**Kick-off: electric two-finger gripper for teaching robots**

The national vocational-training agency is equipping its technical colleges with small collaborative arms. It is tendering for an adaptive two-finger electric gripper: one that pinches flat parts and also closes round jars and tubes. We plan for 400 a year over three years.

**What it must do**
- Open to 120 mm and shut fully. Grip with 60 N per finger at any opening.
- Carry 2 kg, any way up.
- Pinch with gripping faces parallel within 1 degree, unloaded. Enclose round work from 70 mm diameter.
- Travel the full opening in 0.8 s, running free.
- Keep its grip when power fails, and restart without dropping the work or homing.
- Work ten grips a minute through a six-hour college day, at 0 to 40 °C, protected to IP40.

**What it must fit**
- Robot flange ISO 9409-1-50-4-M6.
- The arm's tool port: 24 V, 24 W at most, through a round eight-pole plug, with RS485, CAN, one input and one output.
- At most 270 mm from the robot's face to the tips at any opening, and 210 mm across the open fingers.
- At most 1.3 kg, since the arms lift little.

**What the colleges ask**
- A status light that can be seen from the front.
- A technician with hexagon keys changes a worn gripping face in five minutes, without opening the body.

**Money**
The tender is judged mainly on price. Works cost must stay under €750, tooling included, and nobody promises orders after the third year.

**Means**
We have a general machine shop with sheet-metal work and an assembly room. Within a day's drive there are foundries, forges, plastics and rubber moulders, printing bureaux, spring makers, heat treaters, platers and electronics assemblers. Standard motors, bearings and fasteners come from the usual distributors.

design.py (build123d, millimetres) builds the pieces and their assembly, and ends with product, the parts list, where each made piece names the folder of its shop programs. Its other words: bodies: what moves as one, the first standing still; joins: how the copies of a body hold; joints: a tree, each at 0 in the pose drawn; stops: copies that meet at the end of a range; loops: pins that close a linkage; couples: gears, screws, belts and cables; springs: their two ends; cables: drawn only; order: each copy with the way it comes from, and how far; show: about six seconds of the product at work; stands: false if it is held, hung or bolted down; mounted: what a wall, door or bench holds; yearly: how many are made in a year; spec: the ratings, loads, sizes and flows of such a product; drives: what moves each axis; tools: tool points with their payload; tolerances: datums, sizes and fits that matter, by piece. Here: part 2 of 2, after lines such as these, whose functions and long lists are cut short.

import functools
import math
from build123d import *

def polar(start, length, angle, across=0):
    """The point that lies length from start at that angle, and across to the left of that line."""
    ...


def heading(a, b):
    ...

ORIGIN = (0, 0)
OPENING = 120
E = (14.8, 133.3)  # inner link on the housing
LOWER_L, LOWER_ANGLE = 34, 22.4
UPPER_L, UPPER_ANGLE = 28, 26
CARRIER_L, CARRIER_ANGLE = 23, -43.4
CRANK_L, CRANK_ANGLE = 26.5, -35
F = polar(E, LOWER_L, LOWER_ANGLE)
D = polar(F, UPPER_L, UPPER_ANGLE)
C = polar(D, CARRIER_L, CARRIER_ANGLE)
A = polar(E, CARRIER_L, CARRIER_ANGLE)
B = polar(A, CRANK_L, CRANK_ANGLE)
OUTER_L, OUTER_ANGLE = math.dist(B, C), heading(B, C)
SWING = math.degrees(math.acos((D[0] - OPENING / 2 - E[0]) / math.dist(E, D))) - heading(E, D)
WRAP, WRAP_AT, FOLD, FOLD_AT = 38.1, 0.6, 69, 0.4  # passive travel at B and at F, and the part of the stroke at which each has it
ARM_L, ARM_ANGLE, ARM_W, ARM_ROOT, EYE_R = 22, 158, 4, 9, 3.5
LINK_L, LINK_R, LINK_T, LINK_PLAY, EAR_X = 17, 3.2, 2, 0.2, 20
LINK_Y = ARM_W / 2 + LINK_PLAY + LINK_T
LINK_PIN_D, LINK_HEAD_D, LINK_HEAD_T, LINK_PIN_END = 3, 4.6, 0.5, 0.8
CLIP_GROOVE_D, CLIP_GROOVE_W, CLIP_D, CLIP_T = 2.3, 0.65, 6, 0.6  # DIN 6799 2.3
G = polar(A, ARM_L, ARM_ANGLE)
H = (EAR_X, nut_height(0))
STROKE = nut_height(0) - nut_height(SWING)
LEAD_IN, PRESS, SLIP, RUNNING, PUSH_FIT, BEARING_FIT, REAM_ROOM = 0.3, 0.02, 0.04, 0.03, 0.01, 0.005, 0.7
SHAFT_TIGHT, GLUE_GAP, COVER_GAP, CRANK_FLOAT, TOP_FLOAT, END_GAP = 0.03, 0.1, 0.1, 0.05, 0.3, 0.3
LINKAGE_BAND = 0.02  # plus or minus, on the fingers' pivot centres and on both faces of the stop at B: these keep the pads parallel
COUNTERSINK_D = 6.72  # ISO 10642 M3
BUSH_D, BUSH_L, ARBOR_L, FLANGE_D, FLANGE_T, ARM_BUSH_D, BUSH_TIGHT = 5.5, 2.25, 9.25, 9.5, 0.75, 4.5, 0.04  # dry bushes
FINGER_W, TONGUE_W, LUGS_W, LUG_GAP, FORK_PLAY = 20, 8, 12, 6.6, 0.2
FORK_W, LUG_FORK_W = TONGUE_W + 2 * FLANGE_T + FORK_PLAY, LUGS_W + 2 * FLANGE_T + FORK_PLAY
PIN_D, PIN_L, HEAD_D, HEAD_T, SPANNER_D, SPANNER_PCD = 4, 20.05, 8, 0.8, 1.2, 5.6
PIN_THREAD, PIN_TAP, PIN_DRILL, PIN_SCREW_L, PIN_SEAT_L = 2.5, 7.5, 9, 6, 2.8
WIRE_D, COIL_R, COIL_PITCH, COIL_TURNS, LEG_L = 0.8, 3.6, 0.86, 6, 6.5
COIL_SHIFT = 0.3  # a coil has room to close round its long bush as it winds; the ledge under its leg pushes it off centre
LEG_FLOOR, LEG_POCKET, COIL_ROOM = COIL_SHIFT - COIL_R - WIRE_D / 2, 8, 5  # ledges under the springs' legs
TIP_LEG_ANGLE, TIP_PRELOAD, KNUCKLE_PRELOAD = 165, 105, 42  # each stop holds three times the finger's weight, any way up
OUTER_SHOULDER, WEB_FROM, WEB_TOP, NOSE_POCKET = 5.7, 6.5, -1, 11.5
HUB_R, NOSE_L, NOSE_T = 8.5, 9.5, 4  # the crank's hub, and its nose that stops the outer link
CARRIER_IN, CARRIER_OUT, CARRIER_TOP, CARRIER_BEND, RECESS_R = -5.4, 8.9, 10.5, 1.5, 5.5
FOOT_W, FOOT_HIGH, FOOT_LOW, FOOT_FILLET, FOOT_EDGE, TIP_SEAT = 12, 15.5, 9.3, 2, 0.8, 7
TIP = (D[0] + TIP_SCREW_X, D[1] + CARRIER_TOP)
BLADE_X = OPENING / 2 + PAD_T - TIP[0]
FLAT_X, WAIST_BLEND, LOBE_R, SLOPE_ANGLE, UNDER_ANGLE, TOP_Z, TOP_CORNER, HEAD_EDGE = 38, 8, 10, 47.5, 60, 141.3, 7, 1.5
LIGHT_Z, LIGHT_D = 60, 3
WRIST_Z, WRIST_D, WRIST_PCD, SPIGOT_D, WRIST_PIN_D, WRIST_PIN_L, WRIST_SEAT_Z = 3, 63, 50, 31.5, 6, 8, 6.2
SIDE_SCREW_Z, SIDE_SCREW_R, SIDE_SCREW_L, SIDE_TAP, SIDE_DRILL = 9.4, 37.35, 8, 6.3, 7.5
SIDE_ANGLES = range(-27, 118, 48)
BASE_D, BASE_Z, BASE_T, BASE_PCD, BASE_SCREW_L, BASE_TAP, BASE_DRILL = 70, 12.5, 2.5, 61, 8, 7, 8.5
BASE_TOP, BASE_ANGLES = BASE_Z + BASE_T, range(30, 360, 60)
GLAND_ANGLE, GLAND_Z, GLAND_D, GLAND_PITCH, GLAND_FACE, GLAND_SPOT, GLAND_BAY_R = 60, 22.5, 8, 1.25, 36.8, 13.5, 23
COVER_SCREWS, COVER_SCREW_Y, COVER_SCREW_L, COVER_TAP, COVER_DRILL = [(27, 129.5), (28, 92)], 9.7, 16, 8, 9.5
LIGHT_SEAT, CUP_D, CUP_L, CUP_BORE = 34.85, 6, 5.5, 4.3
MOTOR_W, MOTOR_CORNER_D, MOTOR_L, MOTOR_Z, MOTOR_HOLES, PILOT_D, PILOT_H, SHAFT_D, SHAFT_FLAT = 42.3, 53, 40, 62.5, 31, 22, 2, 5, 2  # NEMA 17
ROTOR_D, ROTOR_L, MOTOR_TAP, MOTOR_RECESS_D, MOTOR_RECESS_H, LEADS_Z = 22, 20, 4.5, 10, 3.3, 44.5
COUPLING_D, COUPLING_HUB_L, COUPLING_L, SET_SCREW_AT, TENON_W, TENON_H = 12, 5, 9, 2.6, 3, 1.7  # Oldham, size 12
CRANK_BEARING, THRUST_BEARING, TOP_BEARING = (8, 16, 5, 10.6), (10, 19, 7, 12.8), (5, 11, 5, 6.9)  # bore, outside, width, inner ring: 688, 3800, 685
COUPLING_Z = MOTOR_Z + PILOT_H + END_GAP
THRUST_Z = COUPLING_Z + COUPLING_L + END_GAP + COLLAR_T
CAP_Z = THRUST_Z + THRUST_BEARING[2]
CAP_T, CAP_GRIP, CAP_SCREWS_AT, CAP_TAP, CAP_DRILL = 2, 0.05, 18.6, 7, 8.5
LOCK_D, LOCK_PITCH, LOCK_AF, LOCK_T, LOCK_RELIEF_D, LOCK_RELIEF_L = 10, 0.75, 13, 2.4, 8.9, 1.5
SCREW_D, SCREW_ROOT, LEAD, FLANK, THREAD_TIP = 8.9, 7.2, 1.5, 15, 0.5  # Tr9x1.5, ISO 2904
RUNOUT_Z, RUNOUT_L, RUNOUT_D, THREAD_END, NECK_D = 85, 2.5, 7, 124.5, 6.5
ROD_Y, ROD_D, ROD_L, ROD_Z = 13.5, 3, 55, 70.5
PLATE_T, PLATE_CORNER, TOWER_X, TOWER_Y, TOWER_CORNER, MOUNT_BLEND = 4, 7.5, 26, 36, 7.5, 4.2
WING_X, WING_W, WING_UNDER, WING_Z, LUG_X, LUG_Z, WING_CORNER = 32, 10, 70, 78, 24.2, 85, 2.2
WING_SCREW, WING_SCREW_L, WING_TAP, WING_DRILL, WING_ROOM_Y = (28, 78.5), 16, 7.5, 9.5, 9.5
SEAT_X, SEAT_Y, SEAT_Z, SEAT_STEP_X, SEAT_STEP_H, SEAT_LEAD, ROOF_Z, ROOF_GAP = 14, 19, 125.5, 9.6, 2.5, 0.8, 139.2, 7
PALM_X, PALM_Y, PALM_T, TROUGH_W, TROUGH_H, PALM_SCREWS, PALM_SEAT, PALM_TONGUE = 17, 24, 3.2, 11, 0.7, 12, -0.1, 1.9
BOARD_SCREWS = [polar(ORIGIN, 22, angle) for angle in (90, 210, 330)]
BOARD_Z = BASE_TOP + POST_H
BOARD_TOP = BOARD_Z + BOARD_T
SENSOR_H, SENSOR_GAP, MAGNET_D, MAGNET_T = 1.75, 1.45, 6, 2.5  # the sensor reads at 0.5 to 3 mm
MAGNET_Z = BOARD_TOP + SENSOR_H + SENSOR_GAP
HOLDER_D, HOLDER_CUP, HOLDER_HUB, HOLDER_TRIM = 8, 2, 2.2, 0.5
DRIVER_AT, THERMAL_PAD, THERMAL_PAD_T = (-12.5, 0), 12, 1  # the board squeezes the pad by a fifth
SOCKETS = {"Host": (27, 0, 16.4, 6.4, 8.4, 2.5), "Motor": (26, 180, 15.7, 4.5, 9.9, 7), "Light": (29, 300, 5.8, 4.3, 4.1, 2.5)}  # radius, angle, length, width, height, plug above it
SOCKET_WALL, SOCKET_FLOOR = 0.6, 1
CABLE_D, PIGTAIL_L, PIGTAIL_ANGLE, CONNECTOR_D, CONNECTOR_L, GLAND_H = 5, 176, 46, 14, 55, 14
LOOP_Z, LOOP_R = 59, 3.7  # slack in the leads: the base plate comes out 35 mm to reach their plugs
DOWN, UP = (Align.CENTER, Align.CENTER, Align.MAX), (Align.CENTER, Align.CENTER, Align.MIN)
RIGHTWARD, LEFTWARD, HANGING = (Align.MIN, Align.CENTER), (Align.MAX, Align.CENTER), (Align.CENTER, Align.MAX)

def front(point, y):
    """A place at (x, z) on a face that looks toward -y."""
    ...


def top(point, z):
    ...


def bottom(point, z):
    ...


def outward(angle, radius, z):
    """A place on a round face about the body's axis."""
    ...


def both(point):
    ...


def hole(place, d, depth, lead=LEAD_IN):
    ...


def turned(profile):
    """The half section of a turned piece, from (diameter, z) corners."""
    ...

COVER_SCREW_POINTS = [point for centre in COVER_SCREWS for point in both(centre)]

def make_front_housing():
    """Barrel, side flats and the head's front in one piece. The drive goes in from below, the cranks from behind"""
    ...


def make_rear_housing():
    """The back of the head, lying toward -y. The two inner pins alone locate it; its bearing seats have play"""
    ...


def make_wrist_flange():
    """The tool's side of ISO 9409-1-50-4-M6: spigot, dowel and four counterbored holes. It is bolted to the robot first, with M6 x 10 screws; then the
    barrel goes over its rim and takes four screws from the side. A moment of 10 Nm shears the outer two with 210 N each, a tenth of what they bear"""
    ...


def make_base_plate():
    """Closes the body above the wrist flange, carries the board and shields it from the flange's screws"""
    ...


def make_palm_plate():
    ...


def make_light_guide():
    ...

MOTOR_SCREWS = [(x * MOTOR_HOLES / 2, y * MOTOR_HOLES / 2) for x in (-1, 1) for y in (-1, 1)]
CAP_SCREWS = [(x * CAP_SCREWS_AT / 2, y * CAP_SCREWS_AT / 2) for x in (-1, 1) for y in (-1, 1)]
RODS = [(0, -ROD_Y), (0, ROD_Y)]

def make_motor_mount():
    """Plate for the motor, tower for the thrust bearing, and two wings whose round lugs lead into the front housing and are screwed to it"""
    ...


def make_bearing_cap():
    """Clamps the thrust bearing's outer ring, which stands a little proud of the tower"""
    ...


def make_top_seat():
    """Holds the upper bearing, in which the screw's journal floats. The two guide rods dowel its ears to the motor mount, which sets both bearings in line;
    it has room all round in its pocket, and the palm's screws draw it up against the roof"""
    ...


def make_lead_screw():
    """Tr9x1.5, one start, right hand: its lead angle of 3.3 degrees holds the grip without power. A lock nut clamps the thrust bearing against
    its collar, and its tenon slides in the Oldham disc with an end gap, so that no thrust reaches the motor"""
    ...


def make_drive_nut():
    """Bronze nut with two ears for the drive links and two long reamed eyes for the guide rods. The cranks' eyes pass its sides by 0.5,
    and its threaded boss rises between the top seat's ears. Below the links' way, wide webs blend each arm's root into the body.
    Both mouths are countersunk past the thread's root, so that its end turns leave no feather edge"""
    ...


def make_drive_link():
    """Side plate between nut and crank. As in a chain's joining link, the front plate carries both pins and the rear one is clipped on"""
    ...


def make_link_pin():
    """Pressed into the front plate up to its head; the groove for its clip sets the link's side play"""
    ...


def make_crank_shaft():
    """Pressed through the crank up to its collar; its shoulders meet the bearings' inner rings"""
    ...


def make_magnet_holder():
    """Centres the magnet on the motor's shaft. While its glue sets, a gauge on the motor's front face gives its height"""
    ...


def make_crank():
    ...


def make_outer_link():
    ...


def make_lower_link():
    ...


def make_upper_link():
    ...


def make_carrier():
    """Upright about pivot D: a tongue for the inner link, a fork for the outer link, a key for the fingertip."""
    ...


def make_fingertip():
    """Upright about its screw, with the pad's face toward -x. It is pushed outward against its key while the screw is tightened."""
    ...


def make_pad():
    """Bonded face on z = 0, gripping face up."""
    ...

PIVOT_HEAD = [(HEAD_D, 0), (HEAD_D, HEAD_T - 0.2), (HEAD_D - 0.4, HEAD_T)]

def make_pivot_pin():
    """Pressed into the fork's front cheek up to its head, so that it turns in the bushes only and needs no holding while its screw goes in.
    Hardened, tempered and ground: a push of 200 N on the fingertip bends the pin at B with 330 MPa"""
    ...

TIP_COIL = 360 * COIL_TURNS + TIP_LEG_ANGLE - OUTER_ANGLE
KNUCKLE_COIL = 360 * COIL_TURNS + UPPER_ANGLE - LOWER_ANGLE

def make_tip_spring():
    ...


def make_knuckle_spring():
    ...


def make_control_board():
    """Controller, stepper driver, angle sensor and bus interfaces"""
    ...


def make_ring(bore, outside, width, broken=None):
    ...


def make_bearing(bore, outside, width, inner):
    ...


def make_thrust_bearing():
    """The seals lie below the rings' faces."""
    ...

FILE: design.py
def make_bush(length):
    with BuildPart() as bush:
        d, bore = BUSH_D + BUSH_TIGHT, PIN_D - PUSH_FIT + RUNNING
        revolve(turned([(bore, -length), (d - 0.4, -length), (d, 0.4 - length), (d, 0), (FLANGE_D, 0), (FLANGE_D, FLANGE_T), (bore, FLANGE_T)]), Axis.Z)
    return bush.part


def make_dowel(d, length):
    with BuildPart() as dowel:
        Cylinder(d / 2, length, align=UP)
        chamfer(dowel.edges().filter_by(GeomType.CIRCLE), d / 10)
    return dowel.part


def hex_socket(z, across, depth):
    with BuildSketch(Plane.XY.offset(z)) as key:
        RegularPolygon(across / 2, 6, major_radius=False)
    extrude(key.sketch, amount=-depth, mode=Mode.SUBTRACT)


def make_cap_screw(d, length):
    head, key = {2.5: (4.5, 2), 3: (5.5, 2.5), 4: (7, 3)}[d]
    with BuildPart() as screw:
        revolve(turned([(0, -length), (0.76 * d, -length), (d, 0.12 * d - length), (d, 0), (head, 0), (head, 0.9 * d), (0.9 * head, d), (0, d)]), Axis.Z)
        hex_socket(d, key, 0.55 * d)
    return screw.part


def make_set_screw():
    with BuildPart() as screw:
        revolve(turned([(0, -3), (2.3, -3), (3, -2.65), (3, 0), (0, 0)]), Axis.Z)
        hex_socket(0, 1.5, 1.2)
    return screw.part


def make_countersunk_screw(length):
    with BuildPart() as screw:
        revolve(turned([(0, -length), (2.4, -length), (3, 0.3 - length), (3, (3 - COUNTERSINK_D) / 2), (COUNTERSINK_D, 0), (0, 0)]), Axis.Z)
        hex_socket(0, 2, 1.3)
    return screw.part


def make_pivot_screw():
    """Seats on the pin's end with 0.15 Nm, so that the fork is not squeezed."""
    with BuildPart() as screw:
        revolve(turned([(0, -PIN_SCREW_L), (PIN_THREAD - 0.6, -PIN_SCREW_L), (PIN_THREAD, 0.3 - PIN_SCREW_L), (PIN_THREAD, 0), *PIVOT_HEAD, (0, HEAD_T)]), Axis.Z)
        hex_socket(HEAD_T, 1.5, 1.2)
    return screw.part


def make_lock_nut():
    with BuildPart() as nut:
        with BuildSketch():
            RegularPolygon(LOCK_AF / 2, 6, major_radius=False)
            Circle(LOCK_D / 2, mode=Mode.SUBTRACT)
        extrude(amount=LOCK_T)
    return nut.part


def make_link_clip():
    """Open toward +x."""
    with BuildPart() as clip:
        with BuildSketch():
            Circle(CLIP_D / 2)
            Circle(CLIP_GROOVE_D / 2, mode=Mode.SUBTRACT)
            Rectangle(CLIP_D, 0.85 * CLIP_GROOVE_D, align=RIGHTWARD, mode=Mode.SUBTRACT)
        extrude(amount=CLIP_T)
    return clip.part


def make_motor_case():
    """Front face on z = 0: two end bells round the stator stack."""
    with BuildPart() as case:
        for start, length, corner in (0, 8, MOTOR_CORNER_D), (8, MOTOR_L - 17, MOTOR_CORNER_D - 3), (MOTOR_L - 9, 9, MOTOR_CORNER_D):
            with BuildSketch(Plane.XY.offset(-start)):
                Rectangle(MOTOR_W, MOTOR_W)
                Circle(corner / 2, mode=Mode.INTERSECT)
            extrude(amount=-length)
        Cylinder((PILOT_D - SLIP) / 2, PILOT_H, align=UP)
        hole(top(ORIGIN, PILOT_H), SHAFT_D + 0.1, MOTOR_L + PILOT_H, 0)
        hole(top(ORIGIN, 0.5 + (ROTOR_L - MOTOR_L) / 2), ROTOR_D + 0.3, ROTOR_L + 1, 0)
        hole(bottom(ORIGIN, -MOTOR_L), MOTOR_RECESS_D, MOTOR_RECESS_H, 0)
        with GridLocations(MOTOR_HOLES, MOTOR_HOLES, 2, 2):
            Cylinder(3 / 2, MOTOR_TAP, align=DOWN, mode=Mode.SUBTRACT)
        with Locations((-MOTOR_W / 2, 0, LEADS_Z - MOTOR_Z)):  # grommet of the leads
            Box(3, 9, 4)
    return case.part


def make_motor_shaft():
    low, end = MAGNET_Z + MAGNET_T + HOLDER_TRIM - MOTOR_Z, COUPLING_Z + COUPLING_HUB_L - MOTOR_Z
    with BuildPart() as shaft:
        with Locations((0, 0, low)):
            Cylinder(SHAFT_D / 2, end - low, align=UP)
        with Locations((0, 0, -MOTOR_L / 2)):
            Cylinder(ROTOR_D / 2, ROTOR_L)
        with Locations((0, -SHAFT_FLAT, end)):
            Box(SHAFT_D, 1, COUPLING_HUB_L, align=(Align.CENTER, Align.MAX, Align.MAX), mode=Mode.SUBTRACT)
    return shaft.part


def make_coupling():
    """One hub and the acetal disc on it; the lead screw's tenon takes the place of the second hub."""
    with BuildPart() as coupling:
        Cylinder(COUPLING_D / 2, COUPLING_L, align=UP)
        with BuildSketch(Plane.XY.offset(COUPLING_HUB_L)):
            Circle(COUPLING_D / 2)
            Circle(COUPLING_D / 2 - 0.5, mode=Mode.SUBTRACT)
        extrude(amount=0.3, mode=Mode.SUBTRACT)
        with Locations((0, 0, COUPLING_L)):
            Box(TENON_W, COUPLING_D, TENON_H, align=DOWN, mode=Mode.SUBTRACT)
        hole(bottom(ORIGIN, 0), SHAFT_D, COUPLING_HUB_L + END_GAP)
        hole(front((0, SET_SCREW_AT), -COUPLING_D / 2), 3, COUPLING_D / 2, 0)
    return coupling.part


def make_magnet():
    return make_dowel(MAGNET_D, MAGNET_T)


def make_led():
    with BuildPart() as led:
        Cylinder(LIGHT_D / 2, 5.2, align=UP)
        fillet(led.edges().sort_by(Axis.Z)[-1], 1.4)
        Cylinder(1.9, 1, align=UP)
        with Locations(*both((1.27, 0))):
            Box(0.5, 0.5, 4, align=DOWN)
    return led.part


def make_thermal_pad():
    with BuildPart() as pad:
        Box(THERMAL_PAD, THERMAL_PAD, THERMAL_PAD_T, align=UP)
    return pad.part


def make_socket(name):
    length, width, high = SOCKETS[name][2:5]
    with BuildPart() as socket:
        Box(width, length, high, align=UP)
        with Locations((0, 0, SOCKET_FLOOR)):
            Box(width - 2 * SOCKET_WALL, length - 2 * SOCKET_WALL, high, align=UP, mode=Mode.SUBTRACT)
            Box(width, 1.6, high, align=(Align.MIN, Align.CENTER, Align.MIN), mode=Mode.SUBTRACT)  # keyway
        with Locations((SOCKET_WALL - width / 2, 0, high - 1.5)):
            Box(2 * SOCKET_WALL, 2, 1.1, mode=Mode.SUBTRACT)  # window for the plug's catch
    return socket.part


def make_plug(name):
    length, width, high, proud = SOCKETS[name][2:]
    with BuildPart() as plug:
        with Locations((0, 0, SOCKET_FLOOR)):
            Box(width - 2 * SOCKET_WALL, length - 2 * SOCKET_WALL, high - SOCKET_FLOOR + proud, align=UP)
            Box(width / 2, 1.5, high - SOCKET_FLOOR + proud, align=(Align.MIN, Align.CENTER, Align.MIN))
        with BuildSketch(Plane.XZ):  # catch
            wall = SOCKET_WALL - width / 2
            Polygon((wall, high - 2), (wall, high - 1), (wall - 0.3, high - 1), align=None)
        extrude(amount=0.9, both=True)
    return plug.part


def make_gland():
    with BuildPart() as gland:
        revolve(turned([(CABLE_D, -6), (GLAND_D, -6), (GLAND_D, 6), (10.6, 6), (10.6, GLAND_H - 1.5), (8, GLAND_H), (CABLE_D, GLAND_H)]), Axis.Z)
        for z, high in (0, 3), (5, 6):  # the body's hexagon, and that of the cap which grips the cable
            with BuildSketch(Plane.XY.offset(z)):
                RegularPolygon(11 / 2, 6, major_radius=False)
                Circle(CABLE_D / 2, mode=Mode.SUBTRACT)
            extrude(amount=high)
    return gland.part


def make_connector():
    """Round eight-pole plug with its moulded grip and strain relief; the cable enters at z = 0."""
    ribs = [(d, z + dz) for z in range(3, 15, 3) for d, dz in ((9.5, 0), (7.5, 0), (7.5, 1), (9.5, 1))]
    with BuildPart() as connector:
        revolve(turned([(0, 0), (8, 0), *ribs, (11, 16), (CONNECTOR_D, 18), (CONNECTOR_D, 34), (11, 35), (11, 37), (CONNECTOR_D, 37), (CONNECTOR_D, 45), (11, 45),
                        (11, CONNECTOR_L), (9, CONNECTOR_L), (9, CONNECTOR_L - 7), (0, CONNECTOR_L - 7)]), Axis.Z)
        with Locations((0, 0, CONNECTOR_L - 7)), PolarLocations(2.75, 8):
            Cylinder(0.4, 5, align=UP)
    return connector.part


# ---------------------------------------------------------------- places
SIDES = Location(), Rot(0, 0, 180)  # right finger, left finger


def on_fingers(point, angle=0, then=Location()):
    return [side * Pos(point[0], 0, point[1]) * Rot(0, -angle, 0) * then for side in SIDES]


def facing_front(point, y):
    return Pos(point[0], y, point[1]) * Rot(90, 0, 0)


def facing_back(point, y):
    return Pos(point[0], y, point[1]) * Rot(-90, 0, 0)


def each_face(point, width):
    """On both faces of a tongue, looking outward: right finger front and back, then left."""
    return [place for p in both(point) for place in (facing_front(p, -width / 2), facing_back(p, width / 2))]


def socket_place(name):
    return Rot(0, 0, SOCKETS[name][1]) * Pos(SOCKETS[name][0], 0, BOARD_TOP)


BUSHES = [place for point in (B, D, E) for place in each_face(point, TONGUE_W)] + [facing_back(p, LUGS_W / 2) for point in (C, F) for p in both(point)]
ARBORS = [facing_front(p, -LUGS_W / 2) for point in (C, F) for p in both(point)]
PIVOTS = [p for point in (B, C, D, F) for p in both(point)]
LINK_PINS = both(G) + both(H)
GLAND_PLACE = Rot(0, 0, GLAND_ANGLE) * Pos(GLAND_FACE, 0, GLAND_Z) * Rot(0, 90, 0)
CONNECTOR_AT = polar(polar(ORIGIN, GLAND_FACE + GLAND_H, GLAND_ANGLE), PIGTAIL_L - CONNECTOR_L - GLAND_H, PIGTAIL_ANGLE)
LED_Y = -LIGHT_SEAT + CUP_L + 1

if __name__ == "__main__":
    crank, crank_shaft, drive_link, outer_link, lower_link, upper_link = make_crank(), make_crank_shaft(), make_drive_link(), make_outer_link(), make_lower_link(), make_upper_link()
    carrier, fingertip, pad, tip_spring, knuckle_spring = make_carrier(), make_fingertip(), make_pad(), make_tip_spring(), make_knuckle_spring()
    pivot_pin, pivot_screw, bush, arbor = make_pivot_pin(), make_pivot_screw(), make_bush(BUSH_L), make_bush(ARBOR_L)
    arm_bush, link_pin, link_clip = make_ring(LINK_PIN_D + PUSH_FIT, ARM_BUSH_D + BUSH_TIGHT, ARM_W), make_link_pin(), make_link_clip()
    crank_inner, crank_outer = make_bearing(*CRANK_BEARING)
    thrust_inner, thrust_outer = make_thrust_bearing()
    top_inner, top_outer = make_bearing(*TOP_BEARING)
    inner_pin, guide_rod = make_dowel(PIN_D, FINGER_W), make_dowel(ROD_D, ROD_L)
    head_screw, wing_screw, motor_screw = make_cap_screw(3, COVER_SCREW_L), make_cap_screw(4, WING_SCREW_L), make_cap_screw(3, 8)
    tip_screw, palm_screw, board_screw = make_cap_screw(3, 12), make_cap_screw(2.5, 6), make_cap_screw(2.5, 5)
    base_screw, side_screw = make_countersunk_screw(BASE_SCREW_L), make_countersunk_screw(SIDE_SCREW_L)
    link_places = [facing_front(p, y) * Rot(0, 0, heading(p, q)) for y in (LINK_T - LINK_Y, LINK_Y) for p, q in zip(both(H), both(G))]
    assembly = Compound(children=[
        Location() * make_front_housing(),  # Front housing-1
        Rot(0, 0, 180) * make_rear_housing(),  # Rear housing-1
        Location() * make_wrist_flange(),  # Wrist flange-1
        Location() * make_base_plate(),  # Base plate-1
        Pos(0, 0, TOP_Z) * make_palm_plate(),  # Palm plate-1
        Pos(0, 0, SEAT_Z) * make_top_seat(),  # Top seat-1
        Location() * make_motor_mount(),  # Motor mount-1
        Pos(0, 0, CAP_Z) * make_bearing_cap(),  # Bearing cap-1
        Pos(0, 0, MAGNET_Z + MAGNET_T) * make_magnet_holder(),  # Magnet holder-1
        Location() * make_lead_screw(),  # Lead screw-1
        Pos(0, 0, H[1]) * make_drive_nut(),  # Drive nut-1
        facing_front((0, LIGHT_Z), -LIGHT_SEAT) * make_light_guide(),  # Light guide-1
        Pos(0, 0, BOARD_Z) * make_control_board(),  # Control board-1
        *[place * drive_link for place in link_places],  # Drive link
        *[place * crank for place in on_fingers(A, CRANK_ANGLE)],  # Crank
        *[facing_front(p, 0) * crank_shaft for p in both(A)],  # Crank shaft
        *[place * outer_link for place in on_fingers(B, OUTER_ANGLE)],  # Outer link
        *[place * lower_link for place in on_fingers(E, LOWER_ANGLE)],  # Lower link
        *[place * upper_link for place in on_fingers(F, UPPER_ANGLE)],  # Upper link
        *[place * carrier for place in on_fingers(D)],  # Carrier
        *[place * fingertip for place in on_fingers(TIP)],  # Fingertip
        *[place * pad for place in on_fingers(TIP, 0, Plane((BLADE_X, 0, 0), x_dir=(0, -1, 0), z_dir=(-1, 0, 0)).location)],  # Pad
        *[place * tip_spring for place in on_fingers(C, OUTER_ANGLE, facing_front((0, COIL_SHIFT), 0))],  # Tip spring
        *[place * knuckle_spring for place in on_fingers(F, LOWER_ANGLE, facing_front((0, COIL_SHIFT), 0))],  # Knuckle spring
        *[facing_front(p, -FINGER_W / 2) * pivot_pin for p in PIVOTS],  # Pivot pin
        *[facing_front(p, -LINK_Y) * link_pin for p in LINK_PINS],  # Link pin
        *[facing_back(p, PIN_L - FINGER_W / 2) * pivot_screw for p in PIVOTS],  # Pivot screw
        *[place * bush for place in BUSHES],  # Bush
        *[place * arbor for place in ARBORS],  # Arbor bush
        *[facing_back(p, -ARM_W / 2) * arm_bush for p in both(G)],  # Arm bush
        *[facing_back(p, LINK_Y + CLIP_GROOVE_W - CLIP_T) * Rot(0, 0, 90) * link_clip for p in LINK_PINS],  # Link clip
        *[facing_back(p, -FINGER_W / 2) * inner_pin for p in both(E)],  # Inner pin
        Pos(WRIST_PCD / 2, 0, 0) * make_dowel(WRIST_PIN_D, WRIST_PIN_L),  # Wrist dowel-1
        *[Pos(x, y, ROD_Z) * guide_rod for x, y in RODS],  # Guide rod
        *[place * crank_inner for place in each_face(A, FORK_W)],  # Crank bearing inner
        *[place * crank_outer for place in each_face(A, FORK_W)],  # Crank bearing outer
        Pos(0, 0, THRUST_Z) * thrust_inner,  # Thrust bearing inner-1
        Pos(0, 0, THRUST_Z) * thrust_outer,  # Thrust bearing outer-1
        Pos(0, 0, SEAT_Z) * top_inner,  # Top bearing inner-1
        Pos(0, 0, SEAT_Z) * top_outer,  # Top bearing outer-1
        Pos(0, 0, CAP_Z) * make_lock_nut(),  # Lock nut-1
        Pos(0, 0, MOTOR_Z) * make_motor_case(),  # Motor case-1
        Pos(0, 0, MOTOR_Z) * make_motor_shaft(),  # Motor shaft-1
        Pos(0, 0, COUPLING_Z) * make_coupling(),  # Coupling-1
        facing_front((0, COUPLING_Z + SET_SCREW_AT), -SHAFT_FLAT - 3) * make_set_screw(),  # Set screw-1
        Pos(0, 0, MAGNET_Z) * make_magnet(),  # Magnet-1
        *[Pos(x, y, MOTOR_Z + PLATE_T) * motor_screw for x, y in MOTOR_SCREWS],  # Motor screw
        *[Pos(x, y, CAP_Z + CAP_T) * motor_screw for x, y in CAP_SCREWS],  # Cap screw
        *[facing_back(p, COVER_SCREW_Y) * head_screw for p in COVER_SCREW_POINTS],  # Head screw
        *[facing_back(p, WING_W / 2) * wing_screw for p in both(WING_SCREW)],  # Wing screw
        *[bottom(polar(ORIGIN, BASE_PCD / 2, angle), BASE_Z).location * base_screw for angle in BASE_ANGLES],  # Base screw
        *[outward(angle, SIDE_SCREW_R, SIDE_SCREW_Z).location * side_screw for angle in SIDE_ANGLES],  # Flange screw
        *[Pos(0, y, TOP_Z + PALM_SEAT) * palm_screw for y in (-PALM_SCREWS / 2, PALM_SCREWS / 2)],  # Palm screw
        *[place * tip_screw for place in on_fingers(TIP, 0, Pos(0, 0, TIP_SEAT))],  # Tip screw
        *[Pos(x, y, BOARD_TOP) * board_screw for x, y in BOARD_SCREWS],  # Board screw
        Pos(*DRIVER_AT, BASE_TOP) * make_thermal_pad(),  # Thermal pad-1
        facing_front((0, LIGHT_Z), LED_Y) * make_led(),  # LED-1
        socket_place("Host") * make_socket("Host"),  # Host socket-1
        socket_place("Motor") * make_socket("Motor"),  # Motor socket-1
        socket_place("Light") * make_socket("Light"),  # Light socket-1
        socket_place("Host") * make_plug("Host"),  # Host plug-1
        socket_place("Motor") * make_plug("Motor"),  # Motor plug-1
        socket_place("Light") * make_plug("Light"),  # Light plug-1
        GLAND_PLACE * make_gland(),  # Gland-1
        Pos(*CONNECTOR_AT, CONNECTOR_D / 2) * Rot(0, 0, PIGTAIL_ANGLE) * Rot(0, 90, 0) * make_connector(),  # Connector-1
    ])


# ---------------------------------------------------------------- product
BLACK, AL6061, AL7075 = "#2e2e30 anodised aluminium", "aluminium 6061-T6", "aluminium 7075-T6"
STAINLESS, PIN_STEEL = "stainless steel 303", "stainless steel 420"
MOTOR = "stepper motor NEMA 17, 42 x 40, 24 V, 3 A rms, 0.46 ohm, 1 mH, holding 0.48 Nm, ordered with short front and rear shaft ends"
THRUST = "double-row angular-contact ball bearing 3800-2RS, 10 x 19 x 7, C0 1.4 kN"
GRIP_FORCE, PAYLOAD, NUT_FORCE, GRIP_Z = 60, 2, 440, TIP[1] + 35
TONGUE_Y, LUG_Y, CHEEK_Y, STOP_AT = -TONGUE_W / 4, -(LUGS_W + LUG_GAP) / 4, -(FINGER_W + LUG_FORK_W) / 4, (WEB_FROM + NOSE_L) / 2
Y, Z = [0, 1, 0], [0, 0, 1]
FROM_FRONT, FROM_BACK, FROM_ABOVE, FROM_BELOW = [0, -1, 0], Y, Z, [0, 0, -1]


def made(name, material, finish, **more):
    return {name: {"folder": name.lower().replace(" ", "_"), "material": material, "finish": finish, **more}}


def copies(name, *numbers):
    return [f"{name}-{n}" for n in numbers]


def thread(male, d, pitch, start, end):
    return {"male": male, "d": d, "pitch": pitch, "from": list(start), "to": list(end)}


def link_tolerances(face, first, second, *stops):
    """From a side face and the first pivot's bore: the second pivot's bore and the stop faces. Each is given by a point on it, a bore by one on its axis."""
    return {"general": "ISO 2768-mK", "datums": [face, first, second],
            "features": [{"at": second, "size": "H7", "position": 2 * LINKAGE_BAND}, *[{"at": stop, "place": LINKAGE_BAND} for stop in stops]]}


def in_link(point, y):
    return [point[0], y, point[1]]


def put(names, way, travel, **more):
    return {"put": [names] if isinstance(names, str) else names, "from": way, "travel": travel, **more}

def finger(n):
    """Bodies, joins, joints and assembly steps of finger n: 1 is the right one, 2 the left."""
    side, s = ("right", 1) if n == 1 else ("left", -1)
    one = lambda name: f"{name}-{n}"
    spot = lambda p, y=0: [s * p[0], y, p[1]]
    bushes = {pivot: copies("Bush", 4 * k + 2 * n - 1, 4 * k + 2 * n) for k, pivot in enumerate("BDE")}
    bushes |= {pivot: [f"Arbor bush-{2 * k + n}", f"Bush-{12 + 2 * k + n}"] for k, pivot in enumerate("CF")}
    pins = {pivot: [f"Pivot pin-{2 * k + n}", f"Pivot screw-{2 * k + n}"] for k, pivot in enumerate("BCDF")}
    inners, outers = copies("Crank bearing inner", 2 * n - 1, 2 * n), copies("Crank bearing outer", 2 * n - 1, 2 * n)
    plates, link_pins, clips = copies("Drive link", n, n + 2), copies("Link pin", n, n + 2), copies("Link clip", n, n + 2)
    bushed = {"B": "Crank", "C": "Outer link", "D": "Carrier", "E": "Lower link", "F": "Upper link"}
    forked = {"B": "Outer link", "C": "Carrier", "D": "Upper link", "F": "Lower link"}
    fit_bushes = lambda pivot, *spring: [{"put": [one(bushed[pivot])]}, *spring, put(bushes[pivot][0], FROM_FRONT, 15), put(bushes[pivot][1], FROM_BACK, 10)]
    fit_pin = lambda pivot: [put(pins[pivot][0], FROM_FRONT, 25), put(pins[pivot][1], FROM_BACK, 10)]
    way = lambda angle: spot(polar(ORIGIN, 1, angle))

    def hinge(name, on, moves, point, **more):
        on = on if on in ("frame", "nut") else f"{side} {on}"
        return {"name": f"{side} {name}", "type": "hinge", "on": on, "moves": f"{side} {moves}", "at": spot(point), "axis": [0, -s, 0], **more}

    def spring(name, pivot, degrees, first, first_angle, second):
        centre, y = polar(pivot, 0, first_angle, COIL_SHIFT), s * COIL_PITCH * degrees / 720
        return {"copy": one(name), "from": [f"{side} {first}", spot(polar(centre, -LEG_L, first_angle, -COIL_R), y)],
                "to": [f"{side} {second}", spot(polar(centre, LEG_L, first_angle + degrees, -COIL_R), -y)]}

    return {
        "bodies": {
            f"{side} drive link": plates + link_pins + clips,
            f"{side} crank": [one("Crank"), one("Crank shaft"), one("Arm bush"), *bushes["B"], *inners],
            f"{side} outer link": [one("Outer link"), one("Tip spring"), *bushes["C"], *pins["B"]],
            f"{side} tip": [one("Carrier"), one("Fingertip"), one("Pad"), one("Tip screw"), *bushes["D"], *pins["C"]],
            f"{side} lower link": [one("Lower link"), one("Knuckle spring"), *bushes["E"], *pins["F"]],
            f"{side} upper link": [one("Upper link"), *bushes["F"], *pins["D"]]},
        "joins": [*[[bush, one(link), "press"] for pivot, link in bushed.items() for bush in bushes[pivot]],
                  *[[pins[pivot][0], one(link), "press"] for pivot, link in forked.items()],
                  *[[pin, plates[0], "press"] for pin in link_pins], *[[clip, pin, "snap"] for clip, pin in zip(clips, link_pins)],
                  *[[ring, one("Crank shaft"), "press"] for ring in inners],
                  [one("Crank shaft"), one("Crank"), "press"], [one("Arm bush"), one("Crank"), "press"], [one("Pad"), one("Fingertip"), "glue"],
                  [one("Inner pin"), "Front housing-1", "press"], [one("Guide rod"), "Motor mount-1", "press"]],
        # The balance point lies at most 27 mm up the pad. A load above it presses B on its stop and the pads stay parallel; one below it, or on the inner link, curls the tip.
        # At the tool point, 35 mm up, B stays on its stop under the rated grip and payload, any way up.
        # The far ends of wrap and knuckle move with the grip: each is given for one opening
        "joints": [hinge("drive link", "nut", "drive link", H), hinge("crank", "frame", "crank", A),
                   hinge("wrap", "crank", "outer link", B, range=[-WRAP, 0], after={"grip": WRAP_AT * STROKE}, holds_by=[one("Tip spring"), one("Carrier")]),
                   hinge("tip", "outer link", "tip", C), hinge("inner link", "frame", "lower link", E),
                   hinge("knuckle", "lower link", "upper link", F, range=[0, FOLD], after={"grip": FOLD_AT * STROKE}, holds_by=[one("Knuckle spring"), one("Upper link")])],
        "loops": [{"between": [f"{side} drive link", f"{side} crank"], "at": spot(G), "axis": Y}, {"between": [f"{side} upper link", f"{side} tip"], "at": spot(D), "axis": Y}],
        "stops": [{"joint": f"{side} wrap", "at": 0, "between": [one("Outer link"), one("Crank")]}, {"joint": f"{side} wrap", "at": -WRAP, "between": [one("Outer link"), one("Carrier")]},
                  {"joint": f"{side} knuckle", "at": 0, "between": [one("Upper link"), one("Lower link")]}, {"joint": f"{side} knuckle", "at": FOLD, "between": [one("Lower link"), "Front housing-1"]}],
        "springs": [spring("Tip spring", C, TIP_COIL, "outer link", OUTER_ANGLE, "tip"), spring("Knuckle spring", F, KNUCKLE_COIL, "lower link", LOWER_ANGLE, "upper link")],
        "groups": [
            {"group": f"{side} crank", "steps": [*fit_bushes("B"), put(one("Arm bush"), FROM_FRONT, 10), put(one("Crank shaft"), FROM_BACK, 20),
                                                 put([inners[0], outers[0]], FROM_FRONT, 10), put([inners[1], outers[1]], FROM_BACK, 10)]},
            {"group": f"{side} drive link", "steps": [{"put": [plates[0]]}, put(link_pins, FROM_FRONT, 12)]},
            {"group": f"{side} lower link", "steps": fit_bushes("E")},
            {"group": f"{side} upper link", "steps": fit_bushes("F", put(one("Knuckle spring"), way(UPPER_ANGLE + 90), 15))},
            {"group": f"{side} outer link", "steps": fit_bushes("C", put(one("Tip spring"), way(OUTER_ANGLE + 90), 15))},
            {"group": f"{side} carrier", "steps": fit_bushes("D")},
            {"group": f"{side} fingertip", "steps": [{"put": [one("Fingertip")]}, put(one("Pad"), way(180), 10)]}],
        "to drive": [put(f"@{side} drive link", FROM_FRONT, 15)],
        "to head": [put(f"@{side} crank", FROM_BACK, 50), put(plates[1], FROM_BACK, 50),
                    *[put(clip, FROM_ABOVE, 6, path=[[0, 0, 4], [0, 50, 0]]) for clip in clips], put(f"@{side} lower link", FROM_BACK, 50)],
        # Each spring goes slack onto the long bush of its link, which holds it captive. Pressing the upper link into its fork winds the knuckle spring;
        # the carrier is laid on the tip spring's free leg and swung about C to wind it. Pin C goes in before that swing, but is listed after it
        "to body": [put(f"@{side} upper link", way(UPPER_ANGLE + 90), 20), *fit_pin("F"), put(f"@{side} outer link", way(OUTER_ANGLE - 90), 25), *fit_pin("B"),
                    put(f"@{side} carrier", way(OUTER_ANGLE), 30, turn={"at": spot(C), "axis": [0, -s, 0], "angle": -TIP_PRELOAD}), *fit_pin("C"), *fit_pin("D"),
                    put(f"@{side} fingertip", FROM_ABOVE, 15), put(one("Tip screw"), FROM_ABOVE, 40)]}


def of_fingers(key):
    return finger(1)[key] + finger(2)[key]


def lead(d, finish, *points):
    return {"d": d, "finish": finish, "through": [["frame", list(point), list(way)] for point, way in points]}


def plug_top(name, across):
    radius, angle, _, _, high, proud = SOCKETS[name]
    return (*polar(ORIGIN, radius, angle, across), BOARD_TOP + high + proud), FROM_BELOW


def host_core(k, finish):
    """Out of the gland, up beside the motor and down into the plug."""
    across, z = 1.3 * (1.5 - k), LOOP_Z - 1.4 * k
    return lead(1.1, finish, ((*polar(ORIGIN, GLAND_FACE - 6, GLAND_ANGLE, across), GLAND_Z), (*polar(ORIGIN, -1, GLAND_ANGLE), 0)),
                ((*polar(ORIGIN, 26.8, GLAND_ANGLE, across), GLAND_Z + 4.2), Z), ((*polar(ORIGIN, 29, GLAND_ANGLE, across), z - 12), Z),
                ((*polar(ORIGIN, 31, 35), z), (*polar(ORIGIN, 1, -55), 0)), plug_top("Host", 3 * (k - 1.5)))


def motor_core(k, finish):
    across, x, z = 2 * (k - 1.5), -MOTOR_W / 2 - 1.5, LEADS_Z
    return lead(1.2, finish, ((x, -across, z), (-1, 0, 0)), ((x - LOOP_R, -across, z + LOOP_R), Z), ((x - LOOP_R, -across, LOOP_Z), Z),
                ((x - 2 * LOOP_R, -across, LOOP_Z + LOOP_R), (-1, 0, 0)), ((x - 3 * LOOP_R, -across, LOOP_Z), FROM_BELOW), plug_top("Motor", 3 * (k - 1.5)))


def light_core(s, finish):
    x, y, low = 1.27 * s, LED_Y + 6.2, LOOP_Z - 20
    return lead(0.8, finish, ((x, LED_Y + 3.5, LIGHT_Z), Y), ((x, y, LIGHT_Z - 2.7), FROM_BELOW), ((x, y, low), FROM_BELOW),
                ((x, y - LOOP_R, low - LOOP_R), FROM_FRONT), ((x, y - 2 * LOOP_R, low), Z),
                ((8, y - 2 * LOOP_R + 1, LOOP_Z - 4 - x), (1, 0, 0)), plug_top("Light", 0.65 * s))


def grasp(part, seconds, wrap=0, fold=0):
    return {"move": {"grip": part * STROKE, "right wrap": -wrap, "left wrap": -wrap, "right knuckle": fold, "left knuckle": fold}, "seconds": seconds}


product = {
    "name": "Adaptive two-finger servo gripper, 120 mm",
    "yearly": 400,
    "pieces": {
        **made("Front housing", AL6061, BLACK), **made("Rear housing", AL6061, BLACK), **made("Wrist flange", AL6061, BLACK), **made("Base plate", AL6061, BLACK),
        **made("Palm plate", AL6061, BLACK), **made("Top seat", AL6061, "aluminium"), **made("Motor mount", AL6061, "aluminium"), **made("Magnet holder", AL6061, "aluminium"),
        **made("Lead screw", STAINLESS, "stainless steel", threads=[thread(True, LOCK_D, LOCK_PITCH, (0, 0, CAP_Z - END_GAP), (0, 0, RUNOUT_Z))]),
        **made("Bearing cap", "stainless steel 304", "stainless steel"), **made("Link pin", PIN_STEEL, "stainless steel"),
        **made("Drive nut", "phosphor bronze", "bronze"), **made("Drive link", "stainless steel 304", "stainless steel"),
        **made("Crank", AL7075, BLACK), **made("Crank shaft", STAINLESS, "stainless steel"),
        **made("Outer link", AL6061, BLACK), **made("Lower link", AL6061, BLACK), **made("Upper link", AL6061, BLACK),
        **made("Carrier", AL6061, BLACK), **made("Fingertip", AL6061, BLACK), **made("Pad", "silicone", "#262626 rubber"),
        **made("Tip spring", "spring steel", "steel", flexible=True), **made("Knuckle spring", "spring steel", "steel", flexible=True),
        **made("Pivot pin", PIN_STEEL, "stainless steel", threads=[thread(False, PIN_THREAD, 0.45, (0, 0, -PIN_L), (0, 0, PIN_TAP - PIN_L))]),
        **made("Light guide", "PC", "#5fdcdc plastic"), **made("Control board", "FR4", "green plastic"),
        "Bush": {"bought": "flanged dry polymer bush 4 x 5.5 x 3, flange 9.5", "material": "PA6-GF30", "finish": "dark grey plastic", "grams": 0.1},
        "Arbor bush": {"bought": "flanged dry polymer bush 4 x 5.5 x 10, flange 9.5", "material": "PA6-GF30", "finish": "dark grey plastic", "grams": 0.2},
        "Pivot screw": {"bought": "wafer-head screw M2.5 x 6, head 8 x 0.8, hexagon socket 1.5", "material": "stainless steel", "finish": "stainless steel", "grams": 0.5,
                        "threads": [thread(True, PIN_THREAD, 0.45, (0, 0, 0), (0, 0, -PIN_SCREW_L))]},
        "Arm bush": {"bought": "dry plain bush 3 x 4.5 x 4, PTFE-lined", "material": "bronze", "finish": "bronze", "grams": 0.2},
        "Link clip": {"bought": "DIN6799 2.3"}, "Inner pin": {"bought": "ISO2338 4x20"}, "Wrist dowel": {"bought": "ISO2338 6x8"}, "Guide rod": {"bought": "ISO2338 3x55"},
        "Crank bearing inner": {"bought": "BEARING 688"}, "Crank bearing outer": {"bought": "BEARING 688"},
        "Thrust bearing inner": {"bought": THRUST, "material": "steel", "finish": "steel", "grams": 3}, "Thrust bearing outer": {"bought": THRUST, "material": "steel", "finish": "steel", "grams": 5},
        "Top bearing inner": {"bought": "BEARING 685"}, "Top bearing outer": {"bought": "BEARING 685"},
        "Lock nut": {"bought": "thin nut M10 x 0.75, 13 across flats, 2.4 high", "material": "stainless steel", "finish": "stainless steel", "grams": 1.3,
                     "threads": [thread(False, LOCK_D, LOCK_PITCH, (0, 0, 0), (0, 0, LOCK_T))]},
        "Motor case": {"bought": MOTOR, "material": "steel", "finish": "blackened steel", "grams": 225,
                       "threads": [thread(False, 3, 0.5, (x, y, 0), (x, y, -MOTOR_TAP)) for x, y in MOTOR_SCREWS]},
        "Motor shaft": {"bought": MOTOR, "material": "steel", "finish": "steel", "grams": 55},
        "Coupling": {"bought": "Oldham coupling hub with acetal disc, size 12, bore 5, 1 Nm", "material": "aluminium", "finish": "aluminium", "grams": 2,
                     "threads": [thread(False, 3, 0.5, (0, -COUPLING_D / 2, SET_SCREW_AT), (0, -SHAFT_FLAT, SET_SCREW_AT))]},
        "Set screw": {"bought": "ISO4026 M3x3"}, "Motor screw": {"bought": "ISO4762 M3x8"}, "Cap screw": {"bought": "ISO4762 M3x8"},
        "Magnet": {"bought": "encoder magnet 6 x 2.5, NdFeB N35, diametrically magnetised", "material": "neodymium", "finish": "chrome", "grams": 0.5},
        "Head screw": {"bought": "ISO4762 M3x16", "finish": "blackened steel"}, "Wing screw": {"bought": "ISO4762 M4x16"},
        "Base screw": {"bought": "ISO10642 M3x8", "finish": "blackened steel"}, "Flange screw": {"bought": "ISO10642 M3x8", "finish": "blackened steel"},
        "Palm screw": {"bought": "ISO4762 M2.5x6", "finish": "blackened steel"}, "Tip screw": {"bought": "ISO4762 M3x12", "finish": "blackened steel"}, "Board screw": {"bought": "ISO4762 M2.5x5"},
        "Thermal pad": {"bought": "self-adhesive thermal pad 12 x 12 x 1, 3 W/mK", "material": "silicone", "finish": "#7d93b8 rubber", "grams": 0.4},
        "LED": {"bought": "LED 3", "finish": "#5fdcdc plastic"},
        "Host socket": {"bought": "socket Molex CLIK-Mate 1.5, 8-pole, 3 A", "material": "PA6", "finish": "white plastic", "grams": 0.8},
        "Motor socket": {"bought": "socket Molex Micro-Fit 3.0, 4-pole, 5 A", "material": "PA6", "finish": "black plastic", "grams": 1.2},
        "Light socket": {"bought": "socket JST GH 2-pole, 1 A", "material": "PA6", "finish": "white plastic", "grams": 0.2},
        "Host plug": {"bought": "crimp plug Molex CLIK-Mate 1.5, 8-pole, 3 A", "material": "PA6", "finish": "white plastic", "grams": 0.7},
        "Motor plug": {"bought": "crimp plug Molex Micro-Fit 3.0, 4-pole, 5 A", "material": "PA6", "finish": "black plastic", "grams": 1.1},
        "Light plug": {"bought": "crimp plug JST GH 2-pole, 1 A", "material": "PA6", "finish": "white plastic", "grams": 0.1},
        "Gland": {"bought": "cable gland M8, for cable of 3.5 to 5 mm", "material": "brass", "finish": "blackened steel", "grams": 7, "threads": [thread(True, GLAND_D, GLAND_PITCH, (0, 0, 0), (0, 0, -6))]},
        "Connector": {"bought": "round 8-pole plug, moulded on its cable, 30 V 2 A", "material": "TPU", "finish": "black plastic", "grams": 14}},
    "bodies": {"frame": ["Front housing-1"],
               "rotor": ["Motor shaft-1", "Magnet holder-1", "Magnet-1", "Coupling-1", "Set screw-1", "Lead screw-1", "Lock nut-1", "Thrust bearing inner-1", "Top bearing inner-1"],
               "nut": ["Drive nut-1"], **finger(1)["bodies"], **finger(2)["bodies"]},
    "joins": [["Magnet-1", "Magnet holder-1", "glue"], ["Magnet holder-1", "Motor shaft-1", "glue"], ["Thrust bearing inner-1", "Lead screw-1", "press"],
              ["Top bearing outer-1", "Top seat-1", "press"], ["Thermal pad-1", "Base plate-1", "glue"], ["Wrist dowel-1", "Wrist flange-1", "press"],
              ["Light guide-1", "Front housing-1", "glue"], ["LED-1", "Light guide-1", "glue"],
              *[[f"{name} socket-1", "Control board-1", "solder"] for name in SOCKETS], *[[f"{name} plug-1", f"{name} socket-1", "snap"] for name in SOCKETS],
              *of_fingers("joins")],
    "joints": [{"name": "grip", "type": "slide", "on": "frame", "moves": "nut", "at": [0, 0, H[1]], "axis": FROM_BELOW, "range": [0, STROKE]},
               {"name": "motor", "type": "hinge", "on": "frame", "moves": "rotor", "at": [0, 0, THRUST_Z], "axis": Z}, *of_fingers("joints")],
    "couples": [{"follows": "motor", "drive": "grip", "ratio": 360 / LEAD, "between": ["Lead screw-1", "Drive nut-1"]}],
    "loops": of_fingers("loops"),
    "stops": [{"joint": "grip", "at": 0, "between": ["Crank-1", "Front housing-1"]}, {"joint": "grip", "at": STROKE, "between": ["Pad-1", "Pad-2"]}, *of_fingers("stops")],
    "springs": of_fingers("springs"),
    # 60 N on each pad takes 205 N on the nut when open and 425 N when shut; the controller sets the current by the opening.
    # Motor: 0.48 Nm holding at 3 A in both phases is 0.113 Nm an ampere of the sine's peak, so the driver's 4 A give 0.45 Nm.
    # Screw: greased (friction 0.1, 36%) 440 N take 0.29 Nm and 550 N 0.37 Nm; with old grease (0.15, 27%) 440 N take 0.39 Nm.
    # Running free, 44 mm/s is 1760 rpm, 20.8 V of back-EMF and 0.6 s a stroke. The controller slows to 5 mm/s before it presses, and drops the current once the screw holds.
    "drives": [{"joint": "grip", "by": ["Motor case-1", "Motor shaft-1"], "rated": NUT_FORCE, "peak": 550, "speed": 44}],
    "tools": [{"on": "Pad-1", "at": [OPENING / 2, 0, GRIP_Z], "payload_kg": PAYLOAD}],
    # Rails: 24 V, 0.85 A at most, from the robot's tool port, through connector (2 A), pigtail, host plug (3 A), 1.5 A slow fuse and polarity diode; 3.3 V 0.15 A from the
    # board's step-down converter. The surge clamp takes the rotor's 0.1 J and holds the rail under 42 V; the driver works to 55 V and the capacitors to 50 V.
    # Motor: two phases of 4 A peak, chopped from 24 V by the board's stepper driver, on four cores to the motor plug (5 A).
    # Encoder: the diametric magnet on the motor's shaft faces the angle sensor on the board; it needs no cable. When the supply fails, the rail's capacitors keep the
    # controller alive for 0.1 s: it stops the motor and writes the count of turns to its FRAM. The screw locks, so the opening is known at the next start without homing.
    # Light: 4.5 mA from the 24 V rail, switched by the controller, on two cores to the light plug.
    # Host: RS485, CAN, one input and one output, on the pigtail's other three pairs; each pair has a clamp at the host socket.
    # Stop: the robot's stop circuit cuts the 24 V, and the screw holds the grip; there is no brake and no fan.
    "cables": [lead(CABLE_D, "black rubber", ((*polar(ORIGIN, GLAND_FACE - 6, GLAND_ANGLE), GLAND_Z), (*polar(ORIGIN, 1, GLAND_ANGLE), 0)),
                    ((*polar(ORIGIN, GLAND_FACE + GLAND_H + 1, GLAND_ANGLE), GLAND_Z), (*polar(ORIGIN, 1, GLAND_ANGLE), 0)),
                    ((*CONNECTOR_AT, CONNECTOR_D / 2), (*polar(ORIGIN, 1, PIGTAIL_ANGLE), 0))),
               *[host_core(k, f"{colour} plastic") for k, colour in enumerate(("red", "blue", "yellow", "white"))],
               *[motor_core(k, f"{colour} plastic") for k, colour in enumerate(("black", "green", "red", "blue"))],
               light_core(1, "red plastic"), light_core(-1, "black plastic")],
    # Every screw goes in with medium threadlocker, and screw and rods are greased; neither is listed as a join
    # The wrist flange ships on the gripper; the user takes it off by its four side screws to bolt it to the robot.
    # The sockets are reflowed with the board; the plugs come crimped on their leads and go in just before the base closes
    # The connector comes moulded on the pigtail, whose cores pass the gland before their contacts go into the host plug
    "order": [
        *of_fingers("groups"),
        {"group": "screw", "steps": [{"put": ["Lead screw-1"]}, put(["Thrust bearing inner-1", "Thrust bearing outer-1"], FROM_ABOVE, 60), put("Lock nut-1", FROM_ABOVE, 55)]},
        {"group": "motor", "steps": [{"put": ["Motor case-1", "Motor shaft-1"]}, put("Magnet holder-1", FROM_BELOW, 10), put("Magnet-1", FROM_BELOW, 10),
                                     put("Coupling-1", FROM_ABOVE, 10), put("Set screw-1", FROM_FRONT, 10)]},
        {"group": "flange", "steps": [{"put": ["Wrist flange-1"]}, put("Wrist dowel-1", FROM_BELOW, 10)]},
        {"group": "top seat", "steps": [{"put": ["Top seat-1"]}, put(["Top bearing inner-1", "Top bearing outer-1"], FROM_BELOW, 10)]},
        {"group": "drive", "steps": [
            {"put": ["Motor mount-1"]}, put("@screw", FROM_ABOVE, 20), put("Bearing cap-1", FROM_ABOVE, 55), put(copies("Cap screw", 1, 2, 3, 4), FROM_ABOVE, 15),
            put("@motor", FROM_BELOW, 20), put(copies("Motor screw", 1, 2, 3, 4), FROM_ABOVE, 30),
            put("Drive nut-1", FROM_ABOVE, 21, lead=LEAD, at=[0, 0, H[1]]), put(copies("Guide rod", 1, 2), FROM_ABOVE, 60), *of_fingers("to drive")]},
        {"group": "base", "steps": [{"put": ["Base plate-1"]}, put("Thermal pad-1", FROM_ABOVE, 10), put("Control board-1", FROM_ABOVE, 10),
                                    put([f"{name} socket-1" for name in SOCKETS], FROM_ABOVE, 10), put(copies("Board screw", 1, 2, 3), FROM_ABOVE, 10),
                                    put([f"{name} plug-1" for name in SOCKETS], FROM_ABOVE, 10)]},
        {"group": "light", "steps": [{"put": ["Light guide-1"]}, put("LED-1", FROM_BACK, 10)]},
        {"put": ["Front housing-1"]}, put("@light", FROM_BACK, 20, path=[[0, 20, 0], [0, 0, -LIGHT_Z]]), put(copies("Inner pin", 1, 2), FROM_BACK, 20), put("@top seat", FROM_BACK, 25),
        put("@drive", FROM_BELOW, 130), put(copies("Wing screw", 1, 2), FROM_BACK, 40), *of_fingers("to head"),
        put("Rear housing-1", FROM_BACK, 45), put(copies("Head screw", 1, 2, 3, 4), FROM_BACK, 40),
        put("Palm plate-1", FROM_ABOVE, 10), put(copies("Palm screw", 1, 2), FROM_ABOVE, 15), *of_fingers("to body"),
        put("Gland-1", [*polar(ORIGIN, 1, GLAND_ANGLE), 0], 15), put("Connector-1", FROM_ABOVE, 20),
        put("@base", FROM_BELOW, 30), put(copies("Base screw", 1, 2, 3, 4, 5, 6), FROM_BELOW, 20), put("@flange", FROM_BELOW, 15),
        *[put(f"Flange screw-{k + 1}", [*polar(ORIGIN, 1, angle), 0], 12) for k, angle in enumerate(SIDE_ANGLES)]],
    "show": [grasp(1, 1.5), {"light": True, "seconds": 0.4}, grasp(0.45, 0.8), grasp(0.8, 1.1, wrap=25), grasp(0.8, 0.6, wrap=25, fold=12), grasp(0.45, 0.9), grasp(0, 0.8)],
    "tolerances": {
        "Crank": link_tolerances([CRANK_L / 2, -TONGUE_W / 2, 0], [0, TONGUE_Y, 0], [CRANK_L, TONGUE_Y, 0], in_link(polar((CRANK_L, 0), STOP_AT, OUTER_ANGLE - CRANK_ANGLE, WEB_TOP), 0)),
        "Outer link": link_tolerances([OUTER_L / 2, -FINGER_W / 2, 0], [0, CHEEK_Y, 0], [OUTER_L, LUG_Y, 0], [STOP_AT, 0, WEB_TOP]),
        "Lower link": link_tolerances([LOWER_L - LEG_POCKET, -FINGER_W / 2, 0], [0, TONGUE_Y, 0], [LOWER_L, CHEEK_Y, 0]),
        "Upper link": link_tolerances([UPPER_L / 2, -FINGER_W / 2, 0], [0, LUG_Y, 0], [UPPER_L, CHEEK_Y, 0]),
        "Carrier": link_tolerances([0, -FINGER_W / 2, (RECESS_R + CARRIER_TOP) / 2], [0, TONGUE_Y, 0], in_link(polar(ORIGIN, CARRIER_L, CARRIER_ANGLE), CHEEK_Y))},
    "stands": False, "mounted": ["Wrist flange-1"],
    "spec": {"grams": 1100, "volts": 24, "watts": 24, "ip": 40, "mates": [["Wrist flange-1", "PCD 50"], ["Motor mount-1", "NEMA 17"]],
             "work": [{"drive": "grip", "by": "motor", "out": "right crank", "travel": SWING, "newtons": GRIP_FORCE * math.dist(E, D), "rated": NUT_FORCE}],
             "loads": [{"on": "Pad-1", "newtons": GRIP_FORCE, "way": [1, 0, 0], "at": [OPENING / 2, 0, GRIP_Z]},
                       {"on": "Pad-2", "newtons": GRIP_FORCE, "way": [-1, 0, 0], "at": [-OPENING / 2, 0, GRIP_Z]},
                       *[{"on": f"Pad-{n}", "newtons": 9.81 * PAYLOAD / 2, "way": FROM_BELOW, "at": [s * OPENING / 2, 0, GRIP_Z]} for n, s in ((1, 1), (2, -1))]]},
}
